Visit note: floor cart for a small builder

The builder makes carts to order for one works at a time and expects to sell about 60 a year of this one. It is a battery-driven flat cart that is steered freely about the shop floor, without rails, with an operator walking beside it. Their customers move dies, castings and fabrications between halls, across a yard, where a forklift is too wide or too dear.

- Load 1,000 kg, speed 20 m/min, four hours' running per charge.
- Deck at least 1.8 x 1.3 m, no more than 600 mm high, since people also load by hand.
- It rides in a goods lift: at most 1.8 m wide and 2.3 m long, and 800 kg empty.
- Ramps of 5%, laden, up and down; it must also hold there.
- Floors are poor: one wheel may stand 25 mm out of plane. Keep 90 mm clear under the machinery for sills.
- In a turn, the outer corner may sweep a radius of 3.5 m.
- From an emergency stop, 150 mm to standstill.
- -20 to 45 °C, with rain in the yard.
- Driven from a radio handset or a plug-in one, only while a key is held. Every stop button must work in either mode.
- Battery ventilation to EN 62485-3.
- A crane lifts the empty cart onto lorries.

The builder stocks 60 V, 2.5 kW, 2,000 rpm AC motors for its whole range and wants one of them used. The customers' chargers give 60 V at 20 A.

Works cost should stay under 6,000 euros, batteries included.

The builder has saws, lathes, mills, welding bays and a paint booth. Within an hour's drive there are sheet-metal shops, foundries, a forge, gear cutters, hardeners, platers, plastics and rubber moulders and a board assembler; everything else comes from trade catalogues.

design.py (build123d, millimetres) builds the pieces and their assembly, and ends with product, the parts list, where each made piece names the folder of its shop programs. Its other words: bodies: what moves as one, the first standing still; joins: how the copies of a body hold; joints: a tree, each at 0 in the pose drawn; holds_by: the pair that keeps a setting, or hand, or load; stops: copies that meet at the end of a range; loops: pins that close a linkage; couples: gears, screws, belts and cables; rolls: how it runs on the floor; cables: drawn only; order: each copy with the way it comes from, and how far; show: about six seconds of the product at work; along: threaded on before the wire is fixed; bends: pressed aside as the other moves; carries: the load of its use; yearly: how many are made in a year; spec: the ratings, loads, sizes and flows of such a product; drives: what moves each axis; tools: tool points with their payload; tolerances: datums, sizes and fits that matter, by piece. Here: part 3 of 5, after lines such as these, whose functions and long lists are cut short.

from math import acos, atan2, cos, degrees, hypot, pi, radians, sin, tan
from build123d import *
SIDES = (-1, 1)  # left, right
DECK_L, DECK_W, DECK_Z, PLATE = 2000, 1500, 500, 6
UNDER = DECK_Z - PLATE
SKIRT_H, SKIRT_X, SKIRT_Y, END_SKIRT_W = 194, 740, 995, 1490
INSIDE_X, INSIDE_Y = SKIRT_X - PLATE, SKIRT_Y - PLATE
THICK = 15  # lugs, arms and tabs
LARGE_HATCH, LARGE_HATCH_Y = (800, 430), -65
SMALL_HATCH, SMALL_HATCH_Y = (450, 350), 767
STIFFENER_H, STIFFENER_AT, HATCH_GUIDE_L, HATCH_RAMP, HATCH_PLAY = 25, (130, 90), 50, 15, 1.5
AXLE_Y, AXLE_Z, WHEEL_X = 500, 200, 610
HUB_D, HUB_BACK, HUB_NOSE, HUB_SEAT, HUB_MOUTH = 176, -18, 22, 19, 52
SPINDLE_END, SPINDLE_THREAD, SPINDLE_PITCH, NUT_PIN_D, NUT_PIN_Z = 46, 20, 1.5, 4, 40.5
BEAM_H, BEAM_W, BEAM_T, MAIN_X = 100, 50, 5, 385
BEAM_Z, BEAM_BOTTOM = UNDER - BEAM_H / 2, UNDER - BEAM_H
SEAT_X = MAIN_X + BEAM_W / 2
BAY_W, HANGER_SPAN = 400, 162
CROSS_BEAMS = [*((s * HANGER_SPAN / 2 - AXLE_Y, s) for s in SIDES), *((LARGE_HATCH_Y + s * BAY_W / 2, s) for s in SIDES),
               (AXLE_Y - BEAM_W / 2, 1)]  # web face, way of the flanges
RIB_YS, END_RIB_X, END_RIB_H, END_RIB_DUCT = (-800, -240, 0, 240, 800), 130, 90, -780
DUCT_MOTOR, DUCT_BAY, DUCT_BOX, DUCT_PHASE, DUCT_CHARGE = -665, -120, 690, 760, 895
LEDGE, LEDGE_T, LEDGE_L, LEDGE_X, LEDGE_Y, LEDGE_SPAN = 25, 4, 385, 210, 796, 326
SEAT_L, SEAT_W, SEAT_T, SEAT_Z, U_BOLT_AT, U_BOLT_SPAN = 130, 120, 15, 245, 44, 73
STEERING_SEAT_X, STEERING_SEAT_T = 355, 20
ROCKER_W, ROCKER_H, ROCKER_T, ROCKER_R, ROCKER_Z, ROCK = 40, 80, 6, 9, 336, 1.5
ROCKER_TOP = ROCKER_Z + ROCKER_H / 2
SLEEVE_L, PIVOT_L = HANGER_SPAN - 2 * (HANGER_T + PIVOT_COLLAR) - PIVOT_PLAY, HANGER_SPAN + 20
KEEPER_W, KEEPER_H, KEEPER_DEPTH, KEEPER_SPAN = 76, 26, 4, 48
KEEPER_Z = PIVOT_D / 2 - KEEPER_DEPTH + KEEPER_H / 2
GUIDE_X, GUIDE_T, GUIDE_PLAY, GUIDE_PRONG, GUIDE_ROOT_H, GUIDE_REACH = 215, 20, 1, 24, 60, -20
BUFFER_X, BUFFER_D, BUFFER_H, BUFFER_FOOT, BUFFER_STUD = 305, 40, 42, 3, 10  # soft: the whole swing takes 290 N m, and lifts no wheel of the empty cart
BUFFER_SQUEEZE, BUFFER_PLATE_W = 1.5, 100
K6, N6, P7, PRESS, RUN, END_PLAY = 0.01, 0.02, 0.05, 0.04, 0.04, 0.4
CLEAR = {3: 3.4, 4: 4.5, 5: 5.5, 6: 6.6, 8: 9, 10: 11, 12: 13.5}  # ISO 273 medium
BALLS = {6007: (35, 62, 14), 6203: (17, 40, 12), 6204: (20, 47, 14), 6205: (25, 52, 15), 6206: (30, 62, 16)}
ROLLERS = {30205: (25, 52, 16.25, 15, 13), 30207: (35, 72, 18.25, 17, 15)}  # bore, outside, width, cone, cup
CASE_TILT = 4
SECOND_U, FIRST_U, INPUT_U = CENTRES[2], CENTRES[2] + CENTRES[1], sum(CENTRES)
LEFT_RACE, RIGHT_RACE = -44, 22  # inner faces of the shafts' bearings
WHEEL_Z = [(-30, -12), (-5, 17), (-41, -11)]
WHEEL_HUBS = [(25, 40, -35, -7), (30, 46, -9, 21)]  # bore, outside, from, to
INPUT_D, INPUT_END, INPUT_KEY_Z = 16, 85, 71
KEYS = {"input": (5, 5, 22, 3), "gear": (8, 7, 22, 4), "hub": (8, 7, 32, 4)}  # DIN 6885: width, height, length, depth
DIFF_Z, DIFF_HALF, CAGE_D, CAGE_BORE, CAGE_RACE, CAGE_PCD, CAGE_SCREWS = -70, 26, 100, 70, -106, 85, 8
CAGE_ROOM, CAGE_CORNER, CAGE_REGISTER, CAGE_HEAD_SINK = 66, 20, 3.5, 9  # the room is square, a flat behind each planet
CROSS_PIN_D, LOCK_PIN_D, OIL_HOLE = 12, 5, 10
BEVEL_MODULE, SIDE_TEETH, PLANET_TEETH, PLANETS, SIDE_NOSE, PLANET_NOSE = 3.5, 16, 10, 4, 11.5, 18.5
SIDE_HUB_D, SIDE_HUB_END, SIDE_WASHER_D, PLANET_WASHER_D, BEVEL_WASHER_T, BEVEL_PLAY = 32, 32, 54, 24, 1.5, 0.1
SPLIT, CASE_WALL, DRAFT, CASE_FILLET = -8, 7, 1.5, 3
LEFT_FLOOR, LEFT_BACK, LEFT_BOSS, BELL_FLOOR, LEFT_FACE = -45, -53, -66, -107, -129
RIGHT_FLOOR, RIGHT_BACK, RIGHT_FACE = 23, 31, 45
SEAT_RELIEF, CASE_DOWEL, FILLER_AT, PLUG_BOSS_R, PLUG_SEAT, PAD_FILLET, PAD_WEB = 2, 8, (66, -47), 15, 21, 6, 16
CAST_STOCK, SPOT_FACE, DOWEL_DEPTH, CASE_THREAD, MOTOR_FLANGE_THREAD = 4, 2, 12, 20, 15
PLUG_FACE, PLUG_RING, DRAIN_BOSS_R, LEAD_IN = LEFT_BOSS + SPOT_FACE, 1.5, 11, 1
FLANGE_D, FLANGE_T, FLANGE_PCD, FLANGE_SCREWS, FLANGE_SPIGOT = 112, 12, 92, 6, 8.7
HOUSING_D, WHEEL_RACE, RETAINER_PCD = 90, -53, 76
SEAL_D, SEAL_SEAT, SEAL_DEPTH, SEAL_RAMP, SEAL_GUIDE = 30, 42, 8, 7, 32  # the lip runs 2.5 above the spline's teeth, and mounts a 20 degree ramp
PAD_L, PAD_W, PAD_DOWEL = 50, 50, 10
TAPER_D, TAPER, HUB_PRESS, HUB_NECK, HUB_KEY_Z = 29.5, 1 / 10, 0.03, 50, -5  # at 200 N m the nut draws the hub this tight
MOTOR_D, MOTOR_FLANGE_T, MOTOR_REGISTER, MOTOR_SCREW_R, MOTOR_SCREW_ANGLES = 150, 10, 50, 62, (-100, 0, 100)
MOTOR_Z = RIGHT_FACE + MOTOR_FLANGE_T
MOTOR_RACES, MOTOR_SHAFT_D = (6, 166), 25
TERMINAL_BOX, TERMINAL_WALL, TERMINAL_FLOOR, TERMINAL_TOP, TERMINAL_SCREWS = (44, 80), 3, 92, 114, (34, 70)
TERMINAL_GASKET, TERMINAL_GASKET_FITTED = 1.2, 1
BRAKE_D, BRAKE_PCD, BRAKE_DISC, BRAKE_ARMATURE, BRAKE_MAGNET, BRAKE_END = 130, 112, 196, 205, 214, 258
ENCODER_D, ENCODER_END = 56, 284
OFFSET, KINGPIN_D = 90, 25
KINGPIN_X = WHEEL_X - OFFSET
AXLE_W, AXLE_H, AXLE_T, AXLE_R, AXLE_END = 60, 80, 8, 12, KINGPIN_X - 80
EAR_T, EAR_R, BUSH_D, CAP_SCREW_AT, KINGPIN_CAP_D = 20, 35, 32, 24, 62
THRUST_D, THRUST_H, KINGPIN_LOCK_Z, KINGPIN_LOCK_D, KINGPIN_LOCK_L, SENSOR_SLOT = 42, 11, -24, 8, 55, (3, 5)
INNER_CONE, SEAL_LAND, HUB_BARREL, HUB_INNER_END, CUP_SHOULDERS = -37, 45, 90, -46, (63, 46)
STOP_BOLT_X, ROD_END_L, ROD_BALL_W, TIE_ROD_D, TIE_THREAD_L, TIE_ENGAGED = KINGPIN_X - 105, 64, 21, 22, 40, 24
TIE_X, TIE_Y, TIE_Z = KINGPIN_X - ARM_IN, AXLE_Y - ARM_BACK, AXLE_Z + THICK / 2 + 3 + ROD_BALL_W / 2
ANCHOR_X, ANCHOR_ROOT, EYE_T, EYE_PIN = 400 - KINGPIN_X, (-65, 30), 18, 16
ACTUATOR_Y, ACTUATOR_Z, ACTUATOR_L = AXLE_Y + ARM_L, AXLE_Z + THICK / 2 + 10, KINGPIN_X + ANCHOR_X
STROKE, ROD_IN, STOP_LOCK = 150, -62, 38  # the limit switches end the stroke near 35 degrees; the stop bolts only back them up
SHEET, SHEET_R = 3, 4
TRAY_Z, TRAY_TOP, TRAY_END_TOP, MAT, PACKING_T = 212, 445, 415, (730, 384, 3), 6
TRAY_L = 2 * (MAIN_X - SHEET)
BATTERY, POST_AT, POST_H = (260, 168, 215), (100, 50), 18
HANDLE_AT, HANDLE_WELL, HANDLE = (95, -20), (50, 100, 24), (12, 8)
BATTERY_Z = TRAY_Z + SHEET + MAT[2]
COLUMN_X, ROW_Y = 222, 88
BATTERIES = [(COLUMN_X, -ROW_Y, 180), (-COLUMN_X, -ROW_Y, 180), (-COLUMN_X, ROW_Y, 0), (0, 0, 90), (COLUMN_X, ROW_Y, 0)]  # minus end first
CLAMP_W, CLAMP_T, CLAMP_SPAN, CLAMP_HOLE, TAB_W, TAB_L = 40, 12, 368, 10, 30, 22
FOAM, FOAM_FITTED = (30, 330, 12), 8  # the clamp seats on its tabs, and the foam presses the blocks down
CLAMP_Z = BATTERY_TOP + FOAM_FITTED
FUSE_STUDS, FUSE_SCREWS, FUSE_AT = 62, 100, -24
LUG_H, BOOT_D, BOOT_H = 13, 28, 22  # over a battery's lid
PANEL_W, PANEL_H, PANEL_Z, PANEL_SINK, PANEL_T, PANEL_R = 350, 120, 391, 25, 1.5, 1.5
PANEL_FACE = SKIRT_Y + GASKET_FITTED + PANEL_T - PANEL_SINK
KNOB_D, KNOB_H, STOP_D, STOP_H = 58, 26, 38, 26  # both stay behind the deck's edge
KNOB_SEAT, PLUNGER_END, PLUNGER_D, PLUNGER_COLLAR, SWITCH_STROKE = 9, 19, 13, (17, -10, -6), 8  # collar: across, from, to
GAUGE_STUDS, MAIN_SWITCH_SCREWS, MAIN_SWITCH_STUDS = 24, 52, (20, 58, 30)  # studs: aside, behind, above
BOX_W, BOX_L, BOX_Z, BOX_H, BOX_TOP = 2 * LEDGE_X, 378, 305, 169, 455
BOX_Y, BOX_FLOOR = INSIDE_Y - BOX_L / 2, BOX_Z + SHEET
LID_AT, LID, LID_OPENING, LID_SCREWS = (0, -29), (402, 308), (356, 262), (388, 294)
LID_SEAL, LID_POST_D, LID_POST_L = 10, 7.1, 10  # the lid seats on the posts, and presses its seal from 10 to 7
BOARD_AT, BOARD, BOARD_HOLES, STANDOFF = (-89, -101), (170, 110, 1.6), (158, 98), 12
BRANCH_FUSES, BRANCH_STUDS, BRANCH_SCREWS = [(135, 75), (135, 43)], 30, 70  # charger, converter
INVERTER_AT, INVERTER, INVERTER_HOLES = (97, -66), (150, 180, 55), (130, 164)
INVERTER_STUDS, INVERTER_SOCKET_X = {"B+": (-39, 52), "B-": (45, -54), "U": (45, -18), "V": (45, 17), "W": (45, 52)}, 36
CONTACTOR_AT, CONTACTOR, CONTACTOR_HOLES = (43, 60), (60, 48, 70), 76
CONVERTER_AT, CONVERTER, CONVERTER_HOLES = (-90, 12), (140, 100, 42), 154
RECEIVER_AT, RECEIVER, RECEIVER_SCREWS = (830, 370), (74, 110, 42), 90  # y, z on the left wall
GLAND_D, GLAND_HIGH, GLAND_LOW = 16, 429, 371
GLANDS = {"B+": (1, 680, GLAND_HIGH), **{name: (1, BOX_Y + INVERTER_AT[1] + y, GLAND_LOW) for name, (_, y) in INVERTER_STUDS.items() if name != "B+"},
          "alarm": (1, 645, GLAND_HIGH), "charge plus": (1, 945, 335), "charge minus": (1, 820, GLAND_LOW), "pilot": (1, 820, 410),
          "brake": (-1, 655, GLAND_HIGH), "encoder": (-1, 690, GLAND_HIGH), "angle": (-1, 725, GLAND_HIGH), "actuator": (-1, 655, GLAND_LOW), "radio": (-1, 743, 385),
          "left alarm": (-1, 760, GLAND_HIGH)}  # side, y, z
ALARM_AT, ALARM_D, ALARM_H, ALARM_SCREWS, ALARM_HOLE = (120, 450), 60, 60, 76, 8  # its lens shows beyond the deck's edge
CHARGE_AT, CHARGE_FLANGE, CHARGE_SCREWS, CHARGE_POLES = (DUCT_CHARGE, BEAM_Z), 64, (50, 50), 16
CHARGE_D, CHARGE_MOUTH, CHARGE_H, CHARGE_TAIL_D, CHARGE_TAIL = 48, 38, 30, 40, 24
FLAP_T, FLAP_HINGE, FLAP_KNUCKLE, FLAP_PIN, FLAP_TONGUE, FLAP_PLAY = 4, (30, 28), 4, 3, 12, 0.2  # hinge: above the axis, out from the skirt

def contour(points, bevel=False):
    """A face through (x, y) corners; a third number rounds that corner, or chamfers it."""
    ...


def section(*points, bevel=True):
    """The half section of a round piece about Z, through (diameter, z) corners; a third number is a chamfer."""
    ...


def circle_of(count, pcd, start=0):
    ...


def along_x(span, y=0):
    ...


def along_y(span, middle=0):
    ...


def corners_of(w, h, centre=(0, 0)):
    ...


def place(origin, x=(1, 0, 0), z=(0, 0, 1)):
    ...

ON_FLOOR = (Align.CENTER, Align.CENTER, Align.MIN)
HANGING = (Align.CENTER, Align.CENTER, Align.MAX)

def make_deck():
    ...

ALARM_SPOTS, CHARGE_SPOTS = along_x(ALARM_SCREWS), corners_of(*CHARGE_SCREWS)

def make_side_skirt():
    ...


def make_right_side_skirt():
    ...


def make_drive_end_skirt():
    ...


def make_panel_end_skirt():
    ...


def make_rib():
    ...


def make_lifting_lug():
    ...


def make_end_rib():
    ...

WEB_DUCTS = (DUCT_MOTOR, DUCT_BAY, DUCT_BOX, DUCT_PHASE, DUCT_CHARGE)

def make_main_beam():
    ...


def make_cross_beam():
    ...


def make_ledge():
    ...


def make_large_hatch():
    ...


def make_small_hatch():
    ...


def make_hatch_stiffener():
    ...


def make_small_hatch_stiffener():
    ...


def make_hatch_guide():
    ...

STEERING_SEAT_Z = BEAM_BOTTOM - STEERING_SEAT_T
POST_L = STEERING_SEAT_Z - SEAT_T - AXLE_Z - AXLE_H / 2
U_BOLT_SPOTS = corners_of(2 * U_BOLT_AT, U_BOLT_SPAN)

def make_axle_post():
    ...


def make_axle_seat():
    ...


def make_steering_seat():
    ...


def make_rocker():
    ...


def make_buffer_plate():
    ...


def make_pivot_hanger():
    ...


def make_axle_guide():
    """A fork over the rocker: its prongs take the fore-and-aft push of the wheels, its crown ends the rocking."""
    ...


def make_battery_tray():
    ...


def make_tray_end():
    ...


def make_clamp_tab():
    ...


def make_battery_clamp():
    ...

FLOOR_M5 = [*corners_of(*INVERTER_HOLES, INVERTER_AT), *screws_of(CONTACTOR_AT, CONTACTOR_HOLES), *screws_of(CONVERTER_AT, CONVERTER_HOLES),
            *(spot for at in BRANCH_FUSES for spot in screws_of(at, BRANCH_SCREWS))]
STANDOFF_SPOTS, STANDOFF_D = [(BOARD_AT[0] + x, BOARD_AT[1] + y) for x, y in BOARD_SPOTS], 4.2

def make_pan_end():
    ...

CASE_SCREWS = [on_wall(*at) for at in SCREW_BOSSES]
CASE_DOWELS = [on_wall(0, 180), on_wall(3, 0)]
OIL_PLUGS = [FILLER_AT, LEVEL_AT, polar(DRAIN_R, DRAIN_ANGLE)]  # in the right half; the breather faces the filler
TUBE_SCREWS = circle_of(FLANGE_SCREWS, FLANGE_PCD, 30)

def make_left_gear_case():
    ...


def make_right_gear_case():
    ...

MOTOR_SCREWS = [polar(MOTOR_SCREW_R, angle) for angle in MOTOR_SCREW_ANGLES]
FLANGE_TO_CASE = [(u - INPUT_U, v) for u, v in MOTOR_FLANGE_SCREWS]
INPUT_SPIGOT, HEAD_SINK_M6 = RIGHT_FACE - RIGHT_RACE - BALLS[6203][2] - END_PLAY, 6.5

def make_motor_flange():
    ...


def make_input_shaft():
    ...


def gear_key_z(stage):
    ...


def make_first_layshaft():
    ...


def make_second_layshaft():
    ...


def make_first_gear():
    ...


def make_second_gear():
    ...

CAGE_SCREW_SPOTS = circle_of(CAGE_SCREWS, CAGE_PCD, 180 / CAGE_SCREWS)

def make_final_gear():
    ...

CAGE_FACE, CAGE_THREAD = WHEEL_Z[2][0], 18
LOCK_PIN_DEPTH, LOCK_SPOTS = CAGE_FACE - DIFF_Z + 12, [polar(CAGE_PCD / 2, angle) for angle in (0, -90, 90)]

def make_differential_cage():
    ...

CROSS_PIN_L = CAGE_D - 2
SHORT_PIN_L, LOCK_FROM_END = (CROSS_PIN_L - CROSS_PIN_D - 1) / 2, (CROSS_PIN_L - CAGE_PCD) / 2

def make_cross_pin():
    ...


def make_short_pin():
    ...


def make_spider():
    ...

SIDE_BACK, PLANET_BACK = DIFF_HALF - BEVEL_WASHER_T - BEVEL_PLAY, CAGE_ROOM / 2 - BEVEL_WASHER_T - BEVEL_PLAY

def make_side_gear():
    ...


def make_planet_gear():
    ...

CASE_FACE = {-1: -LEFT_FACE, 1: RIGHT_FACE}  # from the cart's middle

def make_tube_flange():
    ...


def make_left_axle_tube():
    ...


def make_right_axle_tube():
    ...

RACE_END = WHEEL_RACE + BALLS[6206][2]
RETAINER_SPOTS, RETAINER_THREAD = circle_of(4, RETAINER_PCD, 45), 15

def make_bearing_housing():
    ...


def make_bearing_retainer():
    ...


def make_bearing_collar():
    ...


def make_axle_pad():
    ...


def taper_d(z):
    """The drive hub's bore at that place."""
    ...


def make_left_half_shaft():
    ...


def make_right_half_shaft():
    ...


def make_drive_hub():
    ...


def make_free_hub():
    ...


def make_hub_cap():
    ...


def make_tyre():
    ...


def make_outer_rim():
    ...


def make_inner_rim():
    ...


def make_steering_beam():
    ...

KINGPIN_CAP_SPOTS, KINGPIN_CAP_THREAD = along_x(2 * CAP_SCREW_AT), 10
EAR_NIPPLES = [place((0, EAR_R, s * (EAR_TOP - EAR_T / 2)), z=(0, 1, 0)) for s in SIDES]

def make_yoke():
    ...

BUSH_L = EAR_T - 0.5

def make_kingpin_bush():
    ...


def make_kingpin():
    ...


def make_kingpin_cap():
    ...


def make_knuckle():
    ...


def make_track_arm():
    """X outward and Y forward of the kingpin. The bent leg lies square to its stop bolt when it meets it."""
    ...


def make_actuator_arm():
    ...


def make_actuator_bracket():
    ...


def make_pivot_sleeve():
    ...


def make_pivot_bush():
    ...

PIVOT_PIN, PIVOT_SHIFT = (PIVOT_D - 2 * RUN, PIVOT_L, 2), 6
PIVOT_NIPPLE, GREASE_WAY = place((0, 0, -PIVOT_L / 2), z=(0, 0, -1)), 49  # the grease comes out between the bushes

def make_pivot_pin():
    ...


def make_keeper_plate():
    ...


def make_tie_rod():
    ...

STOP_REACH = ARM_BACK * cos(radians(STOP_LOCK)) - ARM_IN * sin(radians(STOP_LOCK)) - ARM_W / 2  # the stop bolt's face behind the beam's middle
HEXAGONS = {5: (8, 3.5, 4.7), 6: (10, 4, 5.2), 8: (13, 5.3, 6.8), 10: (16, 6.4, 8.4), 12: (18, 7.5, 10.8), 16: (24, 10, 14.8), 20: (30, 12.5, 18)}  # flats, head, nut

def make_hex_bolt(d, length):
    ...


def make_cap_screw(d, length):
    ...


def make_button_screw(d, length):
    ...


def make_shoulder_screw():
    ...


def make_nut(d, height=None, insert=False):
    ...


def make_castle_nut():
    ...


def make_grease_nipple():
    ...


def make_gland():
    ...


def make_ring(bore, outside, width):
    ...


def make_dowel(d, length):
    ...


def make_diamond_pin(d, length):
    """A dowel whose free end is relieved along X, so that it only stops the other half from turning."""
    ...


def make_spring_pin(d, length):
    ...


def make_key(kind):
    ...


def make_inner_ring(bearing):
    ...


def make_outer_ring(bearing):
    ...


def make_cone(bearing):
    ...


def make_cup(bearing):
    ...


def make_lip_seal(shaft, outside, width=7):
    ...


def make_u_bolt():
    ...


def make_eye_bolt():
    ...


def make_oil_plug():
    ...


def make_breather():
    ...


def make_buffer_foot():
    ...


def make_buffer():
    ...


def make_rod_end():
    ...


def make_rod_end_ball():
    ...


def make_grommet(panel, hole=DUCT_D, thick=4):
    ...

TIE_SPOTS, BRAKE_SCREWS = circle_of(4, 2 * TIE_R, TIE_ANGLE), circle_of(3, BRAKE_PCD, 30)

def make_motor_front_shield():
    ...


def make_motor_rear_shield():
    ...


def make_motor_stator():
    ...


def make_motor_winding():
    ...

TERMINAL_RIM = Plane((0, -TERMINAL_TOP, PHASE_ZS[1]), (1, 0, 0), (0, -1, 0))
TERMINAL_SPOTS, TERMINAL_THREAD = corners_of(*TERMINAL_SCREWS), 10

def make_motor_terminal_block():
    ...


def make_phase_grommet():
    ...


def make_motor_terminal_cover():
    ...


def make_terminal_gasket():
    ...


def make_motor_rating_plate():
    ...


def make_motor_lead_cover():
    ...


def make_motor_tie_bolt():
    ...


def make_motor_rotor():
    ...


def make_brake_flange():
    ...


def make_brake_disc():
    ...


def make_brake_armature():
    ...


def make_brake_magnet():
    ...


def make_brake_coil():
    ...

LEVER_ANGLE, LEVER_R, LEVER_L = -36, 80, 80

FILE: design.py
def make_brake_lever():
    with BuildPart() as lever_:  # hand release for towing: a yoke round the magnet, and its handle
        revolve(section((BRAKE_D, BRAKE_END - 12), (BRAKE_D + 6, BRAKE_END - 12), (BRAKE_D + 6, BRAKE_END - 3), (BRAKE_D, BRAKE_END - 3)))
        with BuildSketch(Plane.XZ.rotated((0, 0, LEVER_ANGLE))):
            add(contour([(BRAKE_D / 2 + 1, BRAKE_END - 12), (LEVER_R + 8, BRAKE_END - 12, 8), (LEVER_R + 8, BRAKE_END + 4), (LEVER_R, BRAKE_END + LEVER_L - 22), (LEVER_R + 22, BRAKE_END + LEVER_L - 14, 3),
                         (LEVER_R + 18, BRAKE_END + LEVER_L, 3), (LEVER_R - 8, BRAKE_END + LEVER_L - 12, 6), (LEVER_R, BRAKE_END - 3), (BRAKE_D / 2 + 1, BRAKE_END - 3)]))
        extrude(amount=4, both=True)
    return lever_.part


def make_encoder():
    with BuildPart() as housing:
        revolve(section((ENCODER_D - 8, BRAKE_END), (ENCODER_D, BRAKE_END), (ENCODER_D, ENCODER_END, 2), (0, ENCODER_END), (0, ENCODER_END - 3), (ENCODER_D - 8, ENCODER_END - 3)))
    return housing.part


def make_encoder_wheel():
    with BuildPart() as wheel:
        revolve(section((12, BRAKE_END + 8), (ENCODER_D - 10, BRAKE_END + 8), (ENCODER_D - 10, BRAKE_END + 16), (12, BRAKE_END + 16)))
    return wheel.part


# ---- Steering actuator and potentiometer, bought; the actuator's X runs from its rear eye to its rod
ACTUATOR_NOSE, ROD_D, ACTUATOR_MOTOR = 290, 30, (-62, 230)


def eye(way):
    """A flat eye at the origin whose neck runs that way along X."""
    with BuildPart() as lug:
        with BuildSketch():
            Circle(ROD_D / 2)
            with Locations((way * 20, 0)):
                Rectangle(40, ROD_D - 8)
            Circle(EYE_PIN / 2, mode=Mode.SUBTRACT)
        extrude(amount=EYE_T / 2, both=True)
    return lug.part


def make_actuator():
    aside, motor_end = ACTUATOR_MOTOR
    with BuildPart() as case:
        add(eye(1))
        with BuildSketch(Plane.YZ.offset(40)):
            with Locations((aside / 2, 0)):
                SlotCenterToCenter(-aside, 68)
        extrude(amount=50)
        revolve(Plane.XY * contour([(90, 0), (90, 23), (ACTUATOR_NOSE, 23, 2), (ACTUATOR_NOSE, ROD_D / 2 + 0.05), (95, ROD_D / 2 + 0.05), (95, 0)]), Axis.X)
        revolve(Plane.XY * contour([(90, aside), (90, aside - 31), (motor_end, aside - 31, 5), (motor_end, aside)]), Axis((0, aside, 0), (1, 0, 0)))
    return case.part


def make_actuator_rod():
    with BuildPart() as rod:
        add(eye(-1))
        tail = 95 - ACTUATOR_L - ROD_IN
        revolve(Plane.XY * contour([(tail, 0), (tail, ROD_D / 2), (-38, ROD_D / 2, 2), (-38, 0)]), Axis.X)
    return rod.part


def make_potentiometer():
    with BuildPart() as body:
        with BuildSketch():
            SlotCenterToCenter(2 * CAP_SCREW_AT, 12)
            Circle(18)
        extrude(amount=SHEET)
        revolve(section((0, SHEET), (36, SHEET), (36, 24, 2), (0, 24)))
        Cylinder(5.03, 14, align=ON_FLOOR, mode=Mode.SUBTRACT)
        with Locations(*KINGPIN_CAP_SPOTS):
            Hole(CLEAR[4] / 2)
    return body.part


def make_potentiometer_shaft():
    with BuildPart() as shaft:
        with Locations((0, 0, -1)):
            Cylinder(5, 14.9, align=ON_FLOOR)
            Box(9, SENSOR_SLOT[0] - 0.05, SENSOR_SLOT[1], align=HANGING)
    return shaft.part


# ---- Batteries and electrical units, bought
def make_battery():
    length, width, height = BATTERY
    with BuildPart() as block:
        with BuildSketch():
            RectangleRounded(length - 3, width - 3, 6)
        extrude(amount=height - 25)
        with BuildSketch(Plane.XY.offset(height - 25)):
            RectangleRounded(length, width, 7)
        extrude(amount=25)
        with Locations(*[(s * POST_AT[0], POST_AT[1], height) for s in SIDES]):  # plus on +X
            Cylinder(11, 8, align=ON_FLOOR)
            Cylinder(6, POST_H, align=ON_FLOOR)
        with Locations(*[(s * HANDLE_AT[0], HANDLE_AT[1], height) for s in SIDES]):  # a handle over a finger well at each end
            Box(*HANDLE_WELL, align=HANGING, mode=Mode.SUBTRACT)
            Box(HANDLE[0], HANDLE_WELL[1], HANDLE[1], align=HANGING)
    return block.part


def make_terminal_boot():
    with BuildPart() as boot:  # the cable leaves along +X
        revolve(section((21.5, 0), (BOOT_D, 0), (BOOT_D, BOOT_H, 3), (0, BOOT_H), (0, POST_H + 1), (21.5, POST_H + 1)))
        Box(BOOT_D, 10, LUG_H + 5, align=(Align.MIN, Align.CENTER, Align.MIN), mode=Mode.SUBTRACT)
    return boot.part


def make_clamp_foam():
    with BuildPart() as strip:  # at its free thickness
        Box(*FOAM, align=HANGING)
    return strip.part


def make_lid_seal():
    with BuildPart() as seal:  # at its free thickness
        with BuildSketch():
            RectangleRounded(LID_OPENING[0] + 2 * LID_SEAL, LID_OPENING[1] + 2 * LID_SEAL, 5 + LID_SEAL)
            RectangleRounded(*LID_OPENING, 5, mode=Mode.SUBTRACT)
        extrude(amount=LID_SEAL)
    return seal.part


FOOT, STUD_H, FUSE_H = 4, 14, 14


def module(size, foot, holes, studs=()):
    """A unit's case on a foot plate with M5 fixing holes, and its terminal studs on top."""
    with BuildPart() as unit:
        with BuildSketch():
            RectangleRounded(*foot, 4)
        extrude(amount=FOOT)
        with BuildSketch():
            RectangleRounded(*size[:2], 5)
        extrude(amount=size[2])
        chamfer(unit.edges().group_by(Axis.Z)[-1], 2)
        with Locations(*holes):
            Hole(CLEAR[5] / 2)
        for x, y in studs:
            with Locations((x, y, size[2])):
                Cylinder(5, STUD_H, align=ON_FLOOR)
    return unit.part


CONTACTOR_STUDS = along_x(30)


def make_inverter():
    return module((INVERTER[0], INVERTER[1] - 32, INVERTER[2]), INVERTER[:2], corners_of(*INVERTER_HOLES), INVERTER_STUDS.values())


def make_contactor():
    return module(CONTACTOR, (CONTACTOR_HOLES + 14, 24), along_x(CONTACTOR_HOLES), CONTACTOR_STUDS)


def make_converter():
    with BuildPart() as converter:
        add(module(CONVERTER, (CONVERTER_HOLES + 14, 40), along_x(CONVERTER_HOLES)))
        with Locations((0, 0, CONVERTER[2])), GridLocations(0, 8, 1, 11):  # cooling fins
            Box(CONVERTER[0], 4, 16, mode=Mode.SUBTRACT)
    return converter.part


def make_fuse():
    with BuildPart() as fuse:
        add(module((32, FUSE_STUDS + 22, FUSE_H), (24, FUSE_SCREWS + 14), along_y(FUSE_SCREWS), along_y(FUSE_STUDS)))
        with Locations((0, 0, FUSE_H)):
            Box(22, FUSE_STUDS - 24, 9, align=ON_FLOOR)
    return fuse.part


def make_fuse_cover():
    with BuildPart() as cover:  # the cables leave along +X
        with Locations((0, 0, FUSE_H)):
            Box(28, FUSE_STUDS + 18, STUD_H + 3, align=ON_FLOOR)
            Box(24, FUSE_STUDS + 14, STUD_H + 1, align=ON_FLOOR, mode=Mode.SUBTRACT)
            with Locations(*along_y(FUSE_STUDS)):
                Box(20, 11, STUD_H, align=(Align.MIN, Align.CENTER, Align.MIN), mode=Mode.SUBTRACT)
    return cover.part


def make_branch_fuse():
    return module((BRANCH_STUDS + 24, 24, FUSE_H), (BRANCH_SCREWS + 14, 20), along_x(BRANCH_SCREWS), along_x(BRANCH_STUDS))


def make_radio_receiver():
    with BuildPart() as receiver:
        add(module(RECEIVER, (RECEIVER_SCREWS + 14, 30), along_x(RECEIVER_SCREWS)))
        with Locations(place((0, RECEIVER[1] / 2, RECEIVER[2] / 2), z=(0, 1, 0))):
            Cone(5, 3.5, 70, align=ON_FLOOR)  # aerial, reaching below the skirts
    return receiver.part


def make_alarm():
    with BuildPart() as alarm:  # its lead leaves through its sealed base
        with BuildSketch():
            SlotCenterToCenter(ALARM_SCREWS, 16)
        extrude(amount=FOOT)
        revolve(section((0, 0), (ALARM_D, 0), (ALARM_D, 20), (ALARM_D - 6, 20), (ALARM_D - 10, ALARM_H, 12), (0, ALARM_H), bevel=False))
        with Locations(*ALARM_SPOTS):
            Hole(CLEAR[5] / 2)
    return alarm.part


FLAP_AXIS = place((0, *FLAP_HINGE), (0, 1, 0), (1, 0, 0))


def make_charge_socket():
    up, face, span = FLAP_HINGE[0], CHARGE_H - 10, FLAP_TONGUE + 2 * FLAP_PLAY
    with BuildPart() as socket:  # Y is up, and the mouth on +Z of its sealed flange
        with BuildSketch():
            RectangleRounded(CHARGE_FLANGE, CHARGE_FLANGE, 6)
        extrude(amount=FOOT)
        revolve(section((0, -CHARGE_TAIL), (CHARGE_TAIL_D, -CHARGE_TAIL, 1), (CHARGE_TAIL_D, 0), (CHARGE_D, 0), (CHARGE_D, CHARGE_H), (0, CHARGE_H)))
        extrude(Plane.YZ * contour([(0, 0), (up + FLAP_KNUCKLE, 0), (up + FLAP_KNUCKLE, CHARGE_H), (0, CHARGE_H)]), span / 2 + 4, both=True)  # the hinge's ears
        with Locations((0, up - FLAP_KNUCKLE, FOOT)):
            Box(span, CHARGE_D, CHARGE_H, align=(Align.CENTER, Align.MIN, Align.MIN), mode=Mode.SUBTRACT)
        with Locations(FLAP_AXIS):
            Cylinder(FLAP_PIN / 2, span)
        with Locations((0, 0, CHARGE_H)):
            Hole(CHARGE_MOUTH / 2, CHARGE_H - face)
        with Locations((0, 0, face)):
            with Locations(*along_x(CHARGE_POLES, 4)):  # sleeves, sunk out of a finger's reach
                Hole(3, face)
            with Locations(*along_x(CHARGE_POLES / 2, -9)):  # pilot contacts, bridged in the charger's plug
                Hole(1.5, face)
        with Locations(*CHARGE_SPOTS):
            Hole(CLEAR[5] / 2)
    return socket.part


def make_charge_socket_lid():
    (up, out), top = FLAP_HINGE, CHARGE_H + FLAP_T
    throat, back, heel = up - FLAP_KNUCKLE + FLAP_PLAY, out - FLAP_KNUCKLE, up + 10
    with BuildPart() as lid:  # its heel stops it level, where its catch drops behind the plug's lug
        with Locations((0, 0, CHARGE_H)):
            Cylinder(CHARGE_D / 2 + 2, FLAP_T, align=ON_FLOOR)
            with Locations((0, 5 - CHARGE_MOUTH / 2)):
                Box(FLAP_TONGUE, 3, 4, align=HANGING)
        extrude(Plane.YZ * contour([(0, CHARGE_H), (throat, CHARGE_H), (throat, back, FLAP_KNUCKLE), (heel, back), (heel, top, 3), (0, top)]), FLAP_TONGUE / 2, both=True)
        with Locations(FLAP_AXIS):
            Cylinder((FLAP_PIN + FLAP_PLAY) / 2, FLAP_TONGUE, mode=Mode.SUBTRACT)
    return lid.part


# ---- Panel fittings, bought; z = 0 on the panel's face, and the thread behind is drawn tight by a nut or block
def make_main_switch():
    aside, behind, above = MAIN_SWITCH_STUDS
    room, floor, roof = PLUNGER_COLLAR[0] + 0.1, PLUNGER_COLLAR[1] - SWITCH_STROKE, PLUNGER_COLLAR[2]
    with BuildPart() as switch:  # -Y is up
        with BuildSketch(Plane.XY.offset(-PANEL_T)):
            RectangleRounded(70, 2 * above, 6)
        extrude(amount=-70)
        with Locations(*[place((s * aside, -above, -behind), z=(0, -1, 0)) for s in SIDES]):
            Cylinder(5, STUD_H, align=ON_FLOOR)
        revolve(section((0, floor), (room, floor), (room, roof), (PLUNGER_D + 0.1, roof), (PLUNGER_D + 0.1, 0), (0, 0)), mode=Mode.SUBTRACT)
        with Locations((0, 0, -PANEL_T)), Locations(*along_x(MAIN_SWITCH_SCREWS)):
            Hole(5 / 2, 12)
    return switch.part


def make_main_switch_plunger():
    d, start, end = PLUNGER_COLLAR
    with BuildPart() as plunger:  # drawn pulled, which is on; M10 for the knob
        revolve(section((0, start), (d, start), (d, end), (PLUNGER_D, end), (PLUNGER_D, KNOB_SEAT), (10, KNOB_SEAT), (10, PLUNGER_END, 1), (0, PLUNGER_END)))
    return plunger.part


def mushroom(d, height, neck):
    """The half section's corners of a dished mushroom head on its neck."""
    return [(neck, height - 14), (d, height - 10, 2), (d, height, 4), (0.6 * d, height, 3), (0.4 * d, height - 2, 3), (0, height - 2)]

def make_main_switch_knob():
    with BuildPart() as knob:
        revolve(section((0, PLUNGER_END + 2), (10, PLUNGER_END + 2), (10, KNOB_SEAT), (24, KNOB_SEAT), *mushroom(KNOB_D, KNOB_H, 24), bevel=False))
    return knob.part


def make_charge_gauge():
    with BuildPart() as gauge:
        revolve(section((0, -45), (52, -45, 1), (52, 0), (57, 0), (57, 6, 2), (48, 6), (46, 3), (0, 3)))
        with Locations((0, 0, -45)), Locations(*along_x(GAUGE_STUDS)):
            Cylinder(2, 10, align=HANGING)
        with Locations((0, 0, 3)):
            Box(32, 12, 2, mode=Mode.SUBTRACT)  # window of the bar display
    return gauge.part


def make_stop_button():
    with BuildPart() as button:
        revolve(section((0, -16), (22, -16), (22, 0), (29, 0), (29, 6, 1), (22, 6), *mushroom(STOP_D, STOP_H, 22), bevel=False))
    return button.part


def make_selector():
    with BuildPart() as selector:
        revolve(section((0, -16), (22, -16), (22, 0), (30, 0), (30, 10, 2), (0, 10)))
        with BuildSketch(Plane.XY.offset(10)):
            SlotOverall(28, 8, rotation=60)
        extrude(amount=14, taper=4)
    return selector.part


CONTACT_DEPTH = 44


def make_contact_block():
    with BuildPart() as block:
        with Locations((0, 0, -PANEL_T)):
            Box(30, 38, CONTACT_DEPTH - PANEL_T, align=HANGING)
            Hole(22 / 2, 17)
    return block.part


def make_pendant_socket():
    with BuildPart() as socket:
        revolve(section((0, -18), (20, -18, 1), (20, 0), (27, 0), (27, 3, 0.5), (22, 3), (22, 11, 0.5), (17, 11), (17, 1), (15, 1), (15, 10), (0, 10)))
        with Locations((0, 0, 10)), Locations(*circle_of(3, 4), *circle_of(9, 10.5)):  # female contacts, as it is the live side
            Hole(0.8, 8)
    return socket.part


# ---- Places
FLIP = Rot(180, 0, 0)
EAST, NORTH, UP = Vector(1, 0, 0), Vector(0, 1, 0), Vector(0, 0, 1)
TO_MOTOR = Vector(0, -cos(radians(CASE_TILT)), sin(radians(CASE_TILT)))
ABOVE_MOTOR = TO_MOTOR.cross(EAST)
CASE = place((0, -AXLE_Y, AXLE_Z), TO_MOTOR, EAST)
OUTWARD = {-1: CASE * FLIP, 1: CASE}
FLANGES = [OUTWARD[s] * Pos(0, 0, CASE_FACE[s]) for s in SIDES]
PLUG_SEATS = [CASE * Pos(*FILLER_AT, PLUG_FACE) * FLIP] + [CASE * Pos(*at, RIGHT_FACE) for at in OIL_PLUGS]
SECOND, FIRST, INPUT = (CASE * Pos(u, 0, 0) for u in (SECOND_U, FIRST_U, INPUT_U))
DIFF, MOTOR = CASE * Pos(0, 0, DIFF_Z), INPUT * Pos(0, 0, MOTOR_Z)
TERMINAL_COVER = MOTOR * TERMINAL_RIM.offset(TERMINAL_GASKET_FITTED).location
SIDE_AXES = [DIFF * FLIP, DIFF]
PLANET_AXES = [DIFF * Rot(0, 0, 360 * k / PLANETS) * Rot(0, 90, 0) for k in range(PLANETS)]
DRIVE_WHEELS = [OUTWARD[s] * Pos(0, 0, WHEEL_X) for s in SIDES]
FREE_WHEELS = [place((s * WHEEL_X, AXLE_Y, AXLE_Z), UP, s * EAST) for s in SIDES]
WHEELS = DRIVE_WHEELS + FREE_WHEELS
EARS = [place((s * KINGPIN_X, AXLE_Y, AXLE_Z + way * AXLE_H / 2), s * EAST, way * UP) for s in SIDES for way in (1, -1)]
KINGPINS = [Pos(s * KINGPIN_X, AXLE_Y, AXLE_Z) for s in SIDES]
YOKES = [place((s * KINGPIN_X, AXLE_Y, AXLE_Z), s * EAST, s * UP) for s in SIDES]
STEERING_SEATS = [place((s * STEERING_SEAT_X, AXLE_Y, STEERING_SEAT_Z), NORTH) for s in SIDES]
SEAT_SCREWS = [at * Pos(*spot, -SEAT_T) * FLIP for at in STEERING_SEATS for spot in U_BOLT_SPOTS]
PIVOT = place((0, -AXLE_Y, ROCKER_Z), UP, -NORTH)
BUFFERS = [Pos(s * BUFFER_X, -AXLE_Y, ROCKER_TOP + BUFFER_FOOT) for s in SIDES]
TIE_PINS = [Pos(s * TIE_X, TIE_Y, 0) for s in SIDES]
STOP_BOLTS = [place((s * STOP_BOLT_X, AXLE_Y, AXLE_Z), EAST, -NORTH) for s in SIDES]
ACTUATOR = place((ANCHOR_X, ACTUATOR_Y, ACTUATOR_Z), -EAST)
BOX, FLOOR = Pos(0, BOX_Y, BOX_Z), Pos(0, BOX_Y, BOX_FLOOR)
BOARD_PLACE = BOX * Pos(*BOARD_AT, STANDOFF)
PANEL = place((0, PANEL_FACE, PANEL_Z), EAST, NORTH)
HATCHES = [Pos(0, y, UNDER) for y in (LARGE_HATCH_Y, SMALL_HATCH_Y)]
BATTERY_PLACES = [Pos(x, LARGE_HATCH_Y + y, BATTERY_Z) * Rot(0, 0, turn) for x, y, turn in BATTERIES]
COLUMNS = (-COLUMN_X, 0, COLUMN_X)
CLAMP_SCREWS = [(x, LARGE_HATCH_Y + s * CLAMP_SPAN / 2, s) for x in COLUMNS for s in SIDES]
FUSE = Pos(COLUMN_X, LARGE_HATCH_Y + FUSE_AT, CLAMP_Z + CLAMP_T)
LEAD_WAYS = [(NORTH, -EAST), (EAST, NORTH), (-NORTH, -NORTH), (-EAST, -NORTH), (-NORTH, -NORTH)]  # from each block's minus and plus
POSTS = [place((at * Pos(s * POST_AT[0], POST_AT[1], BATTERY[2])).position, way) for at, ways in zip(BATTERY_PLACES, LEAD_WAYS) for s, way in zip(SIDES, ways)]
RECEIVER_PLACE = place((-BOX_W / 2, *RECEIVER_AT), NORTH, -EAST)
GLAND_PLACES = [place((side * BOX_W / 2, y, z), NORTH, side * EAST) for side, y, z in GLANDS.values()]
ALARM, CHARGE = (place((SKIRT_X, *at), NORTH, EAST) for at in (ALARM_AT, CHARGE_AT))
LEFT_ALARM = place((-SKIRT_X, *ALARM_AT), NORTH, -EAST)
SIDE_SKIRTS = [place((s * (SKIRT_X - PLATE / 2) - PLATE / 2, 0, UNDER), NORTH, EAST) for s in SIDES]
UNIT_SCREWS = [*[FLOOR * Pos(*at) for at in FLOOR_M5], *[RECEIVER_PLACE * Pos(*at) for at in along_x(RECEIVER_SCREWS)]]
TOP = Pos(0, BOX_Y, BOX_TOP - SHEET)
LID_PLACE = TOP * Pos(*LID_AT, LID_POST_L)
HATCH_GUIDES = [*[HATCHES[0] * place((s * (MAIN_X - HATCH_PLAY), s * PLATE / 2, 0), s * EAST, -s * NORTH) for s in SIDES],
                *[HATCHES[1] * place((-s * PLATE / 2, s * (LEDGE_SPAN / 2 - HATCH_PLAY), 0), s * NORTH, s * EAST) for s in SIDES]]
WEB_GROMMETS = [(-1, DUCT_MOTOR), (-1, DUCT_BOX), *[(1, y) for y in WEB_DUCTS]]


def upright(side, y, t):
    """A plate of that thickness that runs outward from the middle, centred on y."""
    return place((0, y + side * t / 2, UNDER), side * EAST, -side * NORTH)


def key_place(kind, shaft_d, z):
    return place((shaft_d / 2 - KEYS[kind][3], 0, z), UP, EAST)


def races(shaft, bearing):
    return [shaft * Pos(0, 0, z) for z in (LEFT_RACE - BALLS[bearing][2], RIGHT_RACE)]


DIFF_RACES = [CASE * Pos(0, 0, z) for z in (CAGE_RACE - BALLS[6007][2], RIGHT_RACE)]
MOTOR_BEARINGS = [MOTOR * Pos(0, 0, z) for z in MOTOR_RACES]

if __name__ == "__main__":
    rib, lug, end_rib, main_beam, cross_beam = make_rib(), make_lifting_lug(), make_end_rib(), make_main_beam(), make_cross_beam()
    ledge, stiffener, post, seat, hanger, guide = make_ledge(), make_hatch_stiffener(), make_axle_post(), make_axle_seat(), make_pivot_hanger(), make_axle_guide()
    small_stiffener, hatch_guide, steering_seat, buffer_plate = make_small_hatch_stiffener(), make_hatch_guide(), make_steering_seat(), make_buffer_plate()
    buffer, buffer_foot, short_pin, lock_pin = make_buffer(), make_buffer_foot(), make_short_pin(), make_spring_pin(LOCK_PIN_D, 40)
    side_washer, planet_washer = make_ring(SIDE_HUB_D + 0.2, SIDE_WASHER_D, BEVEL_WASHER_T), make_ring(CROSS_PIN_D + 0.2, PLANET_WASHER_D, BEVEL_WASHER_T)
    tray_end, tab, clamp, battery, eye_bolt = make_tray_end(), make_clamp_tab(), make_battery_clamp(), make_battery(), make_eye_bolt()
    inner, outer = ({number: ring(number) for number in BALLS} for ring in (make_inner_ring, make_outer_ring))
    cones, cups = ({number: ring(number) for number in ROLLERS} for ring in (make_cone, make_cup))
    side_gear, planet, tube_flange, housing, pad = make_side_gear(), make_planet_gear(), make_tube_flange(), make_bearing_housing(), make_axle_pad()
    drive_hub, free_hub, hub_cap, tyre, outer_rim, inner_rim = make_drive_hub(), make_free_hub(), make_hub_cap(), make_tyre(), make_outer_rim(), make_inner_rim()
    yoke, kingpin_bush, kingpin, kingpin_cap = make_yoke(), make_kingpin_bush(), make_kingpin(), make_kingpin_cap()
    knuckle, track_arm, pivot_bush, rod_end, rod_end_ball = make_knuckle(), make_track_arm(), make_pivot_bush(), make_rod_end(), make_rod_end_ball()
    u_bolt, retainer, tie_bolt, shoulder_screw, contact_block = make_u_bolt(), make_bearing_retainer(), make_motor_tie_bolt(), make_shoulder_screw(), make_contact_block()
    gear_key, hub_key, axle_seal, hub_seal = make_key("gear"), make_key("hub"), make_lip_seal(SEAL_D, SEAL_SEAT), make_lip_seal(SEAL_LAND, ROLLERS[30207][1])
    cap_screws = {size: make_cap_screw(*size) for size in ((4, 10), (5, 10), (5, 16), (6, 16), (6, 80), (8, 25), (8, 35), (8, 60), (10, 16), (10, 25))}
    hex_bolts = {size: make_hex_bolt(*size) for size in ((8, 16), (12, 35), (16, 65))}
    nuts = {d: make_nut(d) for d in (8, 12)}
    lock_nuts = {d: make_nut(d, insert=True) for d in (5, 12, 16, 20)}
    washers = {12: make_ring(13, 24, 2.5), 16: make_ring(17, 30, 3), 20: make_ring(21, 37, 3)}
    grommets = {t: make_grommet(t) for t in (BEAM_T, PLATE, THICK)}
    pad_dowel, kingpin_lock, thin_nut = make_dowel(PAD_DOWEL, 24), make_spring_pin(KINGPIN_LOCK_D, KINGPIN_LOCK_L), make_nut(16, 8)
    stop_nut, plug_ring, lid_post = make_nut(12, 6), make_ring(12.2, 16, PLUG_RING), make_ring(5, LID_POST_D, LID_POST_L)
    panel_screw, switch_screw, board_screw, standoff = make_button_screw(4, 10), make_button_screw(5, 10), make_button_screw(3, 6), make_ring(3, STANDOFF_D, STANDOFF)
    castle_nut, nut_pin, nipple, cable_gland, gland_nut = make_castle_nut(), make_spring_pin(NUT_PIN_D, 28), make_grease_nipple(), make_gland(), make_nut(GLAND_D, 5)
    boot, foam, branch_fuse, oil_plug = make_terminal_boot(), make_clamp_foam(), make_branch_fuse(), make_oil_plug()
    collar, pan_end, alarm = make_bearing_collar(), make_pan_end(), make_alarm()
    thrust_race, thrust_washer = make_ring(KINGPIN_D, THRUST_D, THRUST_H - 4), make_ring(KINGPIN_D + 1, THRUST_D, 4)
    assembly = Compound(children=[
        Pos(0, 0, UNDER) * make_deck(),  # Deck-1
        SIDE_SKIRTS[0] * make_side_skirt(),  # Side skirt-1
        SIDE_SKIRTS[1] * make_right_side_skirt(),  # Right side skirt-1
        place((0, -INSIDE_Y, UNDER), EAST, -NORTH) * make_drive_end_skirt(),  # Drive end skirt-1
        place((0, SKIRT_Y, UNDER), EAST, -NORTH) * make_panel_end_skirt(),  # Panel end skirt-1
        *[place((s * MAIN_X, 0, BEAM_Z), s * UP, NORTH) * main_beam for s in SIDES],  # Main beam
        *[place((0, y, BEAM_Z), UP, -way * EAST) * cross_beam for y, way in CROSS_BEAMS],  # Cross beam
        *[upright(s, y, PLATE) * rib for s in SIDES for y in RIB_YS],  # Rib
        *[upright(s, end * AXLE_Y, THICK) * lug for s in SIDES for end in SIDES],  # Lifting lug
        *[place((s * END_RIB_X - PLATE / 2, 0, UNDER), NORTH, EAST) * end_rib for s in SIDES],  # End rib
        *[place((s * LEDGE_X, LEDGE_Y, UNDER), s * EAST, s * NORTH) * ledge for s in SIDES],  # Ledge
        *[place((0, SMALL_HATCH_Y + s * LEDGE_SPAN / 2, UNDER), s * NORTH, -s * EAST) * ledge for s in SIDES],  # Ledge
        *[at * steering_seat for at in STEERING_SEATS],  # Steering seat
        *[place((0, s * HANGER_SPAN / 2 - AXLE_Y, ROCKER_Z), s * EAST, -s * NORTH) * hanger for s in SIDES],  # Pivot hanger
        *[place((s * GUIDE_X - GUIDE_T / 2, -AXLE_Y, ROCKER_Z), NORTH, EAST) * guide for s in SIDES],  # Axle guide
        *[at * Pos(0, 0, BUFFER_H - BUFFER_SQUEEZE) * buffer_plate for at in BUFFERS],  # Buffer plate
        Pos(0, LARGE_HATCH_Y, TRAY_Z) * make_battery_tray(),  # Battery tray-1
        *[place((s * TRAY_L / 2, LARGE_HATCH_Y, TRAY_Z), s * NORTH, s * EAST) * tray_end for s in SIDES],  # Tray end
        *[place((x, y, CLAMP_Z - THICK), s * NORTH) * tab for x, y, s in CLAMP_SCREWS],  # Clamp tab
        HATCHES[0] * make_large_hatch(),  # Large hatch-1
        HATCHES[1] * make_small_hatch(),  # Small hatch-1
        *[HATCHES[0] * place((s * STIFFENER_AT[0] - PLATE / 2, 0, 0), NORTH, EAST) * stiffener for s in SIDES],  # Hatch stiffener
        *[HATCHES[1] * place((0, s * STIFFENER_AT[1] + PLATE / 2, 0), EAST, -NORTH) * small_stiffener for s in SIDES],  # Small hatch stiffener
        *[at * hatch_guide for at in HATCH_GUIDES],  # Hatch guide
        *[at * Pos(0, 0, PLATE) * eye_bolt for at in HATCHES],  # Eye bolt
        *[at * FLIP * nuts[8] for at in HATCHES],  # Eye nut

        Pos(0, -AXLE_Y, ROCKER_Z) * make_rocker(),  # Rocker-1
        *[Pos(s * SEAT_X, -AXLE_Y, SEAT_Z + SEAT_T) * post for s in SIDES],  # Axle post
        *[Pos(s * SEAT_X, -AXLE_Y, SEAT_Z) * seat for s in SIDES],  # Axle seat
        PIVOT * make_pivot_sleeve(),  # Pivot sleeve-1
        *[PIVOT * turn * Pos(0, 0, SLEEVE_L / 2) * pivot_bush for turn in (Pos(), FLIP)],  # Pivot bush
        PIVOT * Pos(0, 0, PIVOT_SHIFT) * make_pivot_pin(),  # Pivot pin-1
        place((0, CROSS_BEAMS[0][0], ROCKER_Z + KEEPER_Z), EAST, -NORTH) * make_keeper_plate(),  # Keeper plate-1
        *[PIVOT * Pos(KEEPER_Z, s * KEEPER_SPAN / 2, HANGER_SPAN / 2 + PLATE) * hex_bolts[8, 16] for s in SIDES],  # Keeper screw
        *[at * Pos(0, 0, -BUFFER_FOOT) * buffer_foot for at in BUFFERS],  # Buffer foot
        *[at * buffer for at in BUFFERS],  # Buffer

        CASE * make_left_gear_case(),  # Left gear case-1
        CASE * make_right_gear_case(),  # Right gear case-1
        CASE * Pos(*CASE_DOWELS[0], SPLIT - DOWEL_DEPTH) * make_dowel(CASE_DOWEL, 20),  # Case dowel-1
        CASE * Pos(*CASE_DOWELS[1], SPLIT - DOWEL_DEPTH) * make_diamond_pin(CASE_DOWEL, 20),  # Diamond pin-1
        *[CASE * Pos(*at, LEFT_BACK + SPOT_FACE) * FLIP * cap_screws[8, 60] for at in CASE_SCREWS],  # Case screw
        *[at * plug_ring for at in PLUG_SEATS],  # Plug washer
        PLUG_SEATS[0] * Pos(0, 0, PLUG_RING) * make_breather(),  # Breather-1
        *[at * Pos(0, 0, PLUG_RING) * oil_plug for at in PLUG_SEATS[1:]],  # Oil plug
        INPUT * make_input_shaft(),  # Input shaft-1
        INPUT * key_place("input", INPUT_D, INPUT_KEY_Z) * make_key("input"),  # Input key-1
        *[at * inner[6203] for at in races(INPUT, 6203)],  # Input bearing inner ring
        *[at * outer[6203] for at in races(INPUT, 6203)],  # Input bearing outer ring
        FIRST * make_first_layshaft(),  # First layshaft-1
        FIRST * make_first_gear(),  # First gear-1
        *[at * inner[6204] for at in races(FIRST, 6204)],  # First bearing inner ring
        *[at * outer[6204] for at in races(FIRST, 6204)],  # First bearing outer ring
        SECOND * make_second_layshaft(),  # Second layshaft-1
        SECOND * make_second_gear(),  # Second gear-1
        *[at * inner[6205] for at in races(SECOND, 6205)],  # Second bearing inner ring
        *[at * outer[6205] for at in races(SECOND, 6205)],  # Second bearing outer ring
        *[at * key_place("gear", WHEEL_HUBS[k][0], gear_key_z(k)) * gear_key for k, at in enumerate((FIRST, SECOND))],  # Gear key
        CASE * make_final_gear(),  # Final gear-1
        CASE * make_differential_cage(),  # Differential cage-1
        *[CASE * Pos(*at, WHEEL_Z[2][1] - CAGE_HEAD_SINK) * cap_screws[8, 35] for at in CAGE_SCREW_SPOTS],  # Cage screw
        PLANET_AXES[0] * make_cross_pin(),  # Cross pin-1
        *[at * Pos(0, 0, (CROSS_PIN_L - SHORT_PIN_L) / 2) * short_pin for at in PLANET_AXES[1::2]],  # Short pin
        DIFF * make_spider(),  # Spider-1
        *[CASE * Pos(*at, CAGE_FACE - LOCK_PIN_DEPTH + 0.5) * lock_pin for at in LOCK_SPOTS],  # Cross pin lock
        *[at * side_gear for at in SIDE_AXES],  # Side gear
        *[at * Pos(0, 0, SIDE_BACK + BEVEL_PLAY) * side_washer for at in SIDE_AXES],  # Side gear washer
        *[at * Rot(0, 0, 180 / PLANET_TEETH) * planet for at in PLANET_AXES],  # Planet gear
        *[at * Pos(0, 0, PLANET_BACK + BEVEL_PLAY) * planet_washer for at in PLANET_AXES],  # Planet washer
        *[at * inner[6007] for at in DIFF_RACES],  # Differential bearing inner ring
        *[at * outer[6007] for at in DIFF_RACES],  # Differential bearing outer ring
        INPUT * Pos(0, 0, RIGHT_FACE) * make_motor_flange(),  # Motor flange-1
        INPUT * Pos(0, 0, RIGHT_FACE - INPUT_SPIGOT + 8) * FLIP * make_lip_seal(INPUT_D - RUN, 30),  # Input seal-1
        *[MOTOR * Pos(*at, -HEAD_SINK_M6) * cap_screws[6, 16] for at in FLANGE_TO_CASE],  # Motor flange screw with thread lock
        *[MOTOR * Pos(*at, -MOTOR_FLANGE_T) * FLIP * cap_screws[8, 25] for at in MOTOR_SCREWS],  # Motor screw
        *[at * tube_flange for at in FLANGES],  # Tube flange
        *[at * Pos(0, 0, SEAL_DEPTH) * FLIP * axle_seal for at in FLANGES],  # Axle seal
        *[at * Pos(*spot, FLANGE_T) * cap_screws[10, 25] for at in FLANGES for spot in TUBE_SCREWS],  # Tube screw
        FLANGES[0] * Pos(0, 0, FLANGE_T) * make_left_axle_tube(),  # Left axle tube-1
        FLANGES[1] * Pos(0, 0, FLANGE_T) * make_right_axle_tube(),  # Right axle tube-1
        *[at * housing for at in DRIVE_WHEELS],  # Bearing housing
        *[place((s * SEAT_X, -AXLE_Y, AXLE_Z), NORTH, EAST) * pad for s in SIDES],  # Axle pad
        *[Pos(s * SEAT_X, -AXLE_Y, SEAT_Z - 14) * pad_dowel for s in SIDES],  # Pad dowel
        *[Pos(s * SEAT_X + way * U_BOLT_AT, -AXLE_Y, AXLE_Z) * u_bolt for s in SIDES for way in SIDES],  # U-bolt
        *[Pos(s * SEAT_X + x, y - AXLE_Y, SEAT_Z + SEAT_T) * lock_nuts[12] for s in SIDES for x, y in U_BOLT_SPOTS],  # U-bolt nut
        DRIVE_WHEELS[0] * make_left_half_shaft(),  # Left half shaft-1
        DRIVE_WHEELS[1] * make_right_half_shaft(),  # Right half shaft-1
        *[at * Pos(0, 0, WHEEL_RACE) * inner[6206] for at in DRIVE_WHEELS],  # Wheel bearing inner ring
        *[at * Pos(0, 0, WHEEL_RACE) * outer[6206] for at in DRIVE_WHEELS],  # Wheel bearing outer ring
        *[at * Pos(0, 0, RACE_END) * collar for at in DRIVE_WHEELS],  # Bearing collar
        *[at * Pos(0, 0, RACE_END) * retainer for at in DRIVE_WHEELS],  # Bearing retainer
        *[at * Pos(*spot, RACE_END + SHEET) * cap_screws[6, 16] for at in DRIVE_WHEELS for spot in RETAINER_SPOTS],  # Retainer screw with thread lock
        *[at * key_place("hub", taper_d(HUB_KEY_Z), HUB_KEY_Z) * hub_key for at in DRIVE_WHEELS],  # Hub key
        *[at * drive_hub for at in DRIVE_WHEELS],  # Drive hub

        MOTOR * make_motor_front_shield(),  # Motor front shield-1
        MOTOR * make_motor_stator(),  # Motor stator-1
        MOTOR * make_motor_winding(),  # Motor winding-1
        MOTOR * make_motor_rear_shield(),  # Motor rear shield-1
        MOTOR * make_motor_terminal_block(),  # Motor terminal block-1
        MOTOR * make_phase_grommet(),  # Phase grommet-1
        MOTOR * TERMINAL_RIM.location * make_terminal_gasket(),  # Terminal gasket-1
        TERMINAL_COVER * make_motor_terminal_cover(),  # Motor terminal cover-1
        *[TERMINAL_COVER * Pos(*at, TERMINAL_WALL) * panel_screw for at in TERMINAL_SPOTS],  # Terminal cover screw
        MOTOR * make_motor_rating_plate(),  # Motor rating plate-1
        MOTOR * make_motor_lead_cover(),  # Motor lead cover-1
        *[MOTOR * Pos(*at) * tie_bolt for at in TIE_SPOTS],  # Motor tie bolt
        MOTOR * make_motor_rotor(),  # Motor rotor-1
        *[at * inner[6205] for at in MOTOR_BEARINGS],  # Motor bearing inner ring
        *[at * outer[6205] for at in MOTOR_BEARINGS],  # Motor bearing outer ring
        MOTOR * make_brake_flange(),  # Brake flange-1
        MOTOR * make_brake_disc(),  # Brake disc-1
        MOTOR * make_brake_armature(),  # Brake armature-1
        MOTOR * make_brake_magnet(),  # Brake magnet-1
        MOTOR * make_brake_coil(),  # Brake coil-1
        MOTOR * make_brake_lever(),  # Brake release-1
        *[MOTOR * Pos(*at, BRAKE_END) * cap_screws[6, 80] for at in BRAKE_SCREWS],  # Brake screw
        MOTOR * make_encoder(),  # Encoder-1
        MOTOR * make_encoder_wheel(),  # Encoder wheel-1

        Pos(0, AXLE_Y, AXLE_Z) * make_steering_beam(),  # Steering beam-1
        *[at * Pos(0, 0, -SEAT_T - POST_L) * post for at in STEERING_SEATS],  # Axle post
        *[at * Pos(0, 0, -SEAT_T) * seat for at in STEERING_SEATS],  # Axle seat
        *[at * Pos(0, 0, -10) * pad_dowel for at in STEERING_SEATS],  # Pad dowel
        *[at * washers[12] for at in SEAT_SCREWS],  # Seat washer
        *[at * Pos(0, 0, 2.5) * hex_bolts[12, 35] for at in SEAT_SCREWS],  # Seat screw
        *[at * yoke for at in YOKES],  # Yoke
        *[at * Pos(0, 0, (EAR_T - BUSH_L) / 2) * kingpin_bush for at in EARS],  # Kingpin bush
        *[at * spot * nipple for at in YOKES for spot in EAR_NIPPLES],  # Grease nipple
        PIVOT * Pos(0, 0, PIVOT_SHIFT) * PIVOT_NIPPLE * nipple,  # Grease nipple-5
        Pos(ANCHOR_X, ACTUATOR_Y, AXLE_Z - THICK / 2) * make_actuator_bracket(),  # Actuator bracket-1
        *[at * Pos(0, 0, STOP_REACH - HEXAGONS[12][1]) * hex_bolts[12, 35] for at in STOP_BOLTS],  # Stop bolt
        *[at * Pos(0, 0, AXLE_W / 2) * stop_nut for at in STOP_BOLTS],  # Stop nut
        *[at * knuckle for at in FREE_WHEELS],  # Knuckle
        *[place((s * KINGPIN_X, AXLE_Y, AXLE_Z - s * THICK / 2), s * EAST, s * UP) * track_arm for s in SIDES],  # Track arm
        Pos(-KINGPIN_X, ACTUATOR_Y, AXLE_Z - THICK / 2) * make_actuator_arm(),  # Actuator arm-1
        *[at * kingpin for at in KINGPINS],  # Kingpin
        *[at * place((0, -KINGPIN_LOCK_L / 2, KINGPIN_LOCK_Z), EAST, NORTH) * kingpin_lock for at in KINGPINS],  # Kingpin lock
        *[at * Pos(0, 0, AXLE_H / 2 - THRUST_H) * thrust_race for at in KINGPINS],  # Thrust bearing lower race
        *[at * Pos(0, 0, AXLE_H / 2 - 4) * thrust_washer for at in KINGPINS],  # Thrust bearing upper race
        EARS[0] * Pos(0, 0, EAR_T) * make_potentiometer(),  # Steering potentiometer-1

        EARS[0] * Pos(0, 0, EAR_T) * make_potentiometer_shaft(),  # Potentiometer shaft-1
        *[at * Pos(0, 0, EAR_T) * kingpin_cap for at in EARS[1:]],  # Kingpin cap
        *[at * Pos(*spot, EAR_T + SHEET) * cap_screws[4, 10] for at in EARS for spot in KINGPIN_CAP_SPOTS],  # Kingpin cap screw
        *[at * free_hub for at in FREE_WHEELS],  # Free hub
        *[at * Pos(0, 0, INNER_CONE) * cones[30207] for at in FREE_WHEELS],  # Inner bearing cone
        *[at * Pos(0, 0, INNER_CONE) * cups[30207] for at in FREE_WHEELS],  # Inner bearing cup
        *[at * Pos(0, 0, HUB_SEAT) * FLIP * cones[30205] for at in FREE_WHEELS],  # Outer bearing cone
        *[at * Pos(0, 0, HUB_SEAT) * FLIP * cups[30205] for at in FREE_WHEELS],  # Outer bearing cup
        *[at * Pos(0, 0, HUB_INNER_END + 0.5) * hub_seal for at in FREE_WHEELS],  # Hub seal
        place((0, TIE_Y, TIE_Z), NORTH, EAST) * make_tie_rod(),  # Tie rod-1
        *[place((s * TIE_X, TIE_Y, TIE_Z), -s * EAST) * rod_end for s in SIDES],  # Rod end
        *[at * Pos(0, 0, TIE_Z) * rod_end_ball for at in TIE_PINS],  # Rod end ball
        *[place((s * (TIE_X - ROD_END_L), TIE_Y, TIE_Z), NORTH, -s * EAST) * thin_nut for s in SIDES],  # Tie rod nut
        *[at * Pos(0, 0, AXLE_Z + THICK / 2) * washers[16] for at in TIE_PINS],  # Rod end washer
        *[at * Pos(0, 0, TIE_Z + ROD_BALL_W / 2) * hex_bolts[16, 65] for at in TIE_PINS],  # Rod end bolt
        *[at * Pos(0, 0, AXLE_Z - THICK / 2) * FLIP * lock_nuts[16] for at in TIE_PINS],  # Rod end nut
        ACTUATOR * make_actuator(),  # Steering actuator-1
        ACTUATOR * Pos(ACTUATOR_L, 0, 0) * make_actuator_rod(),  # Actuator rod-1
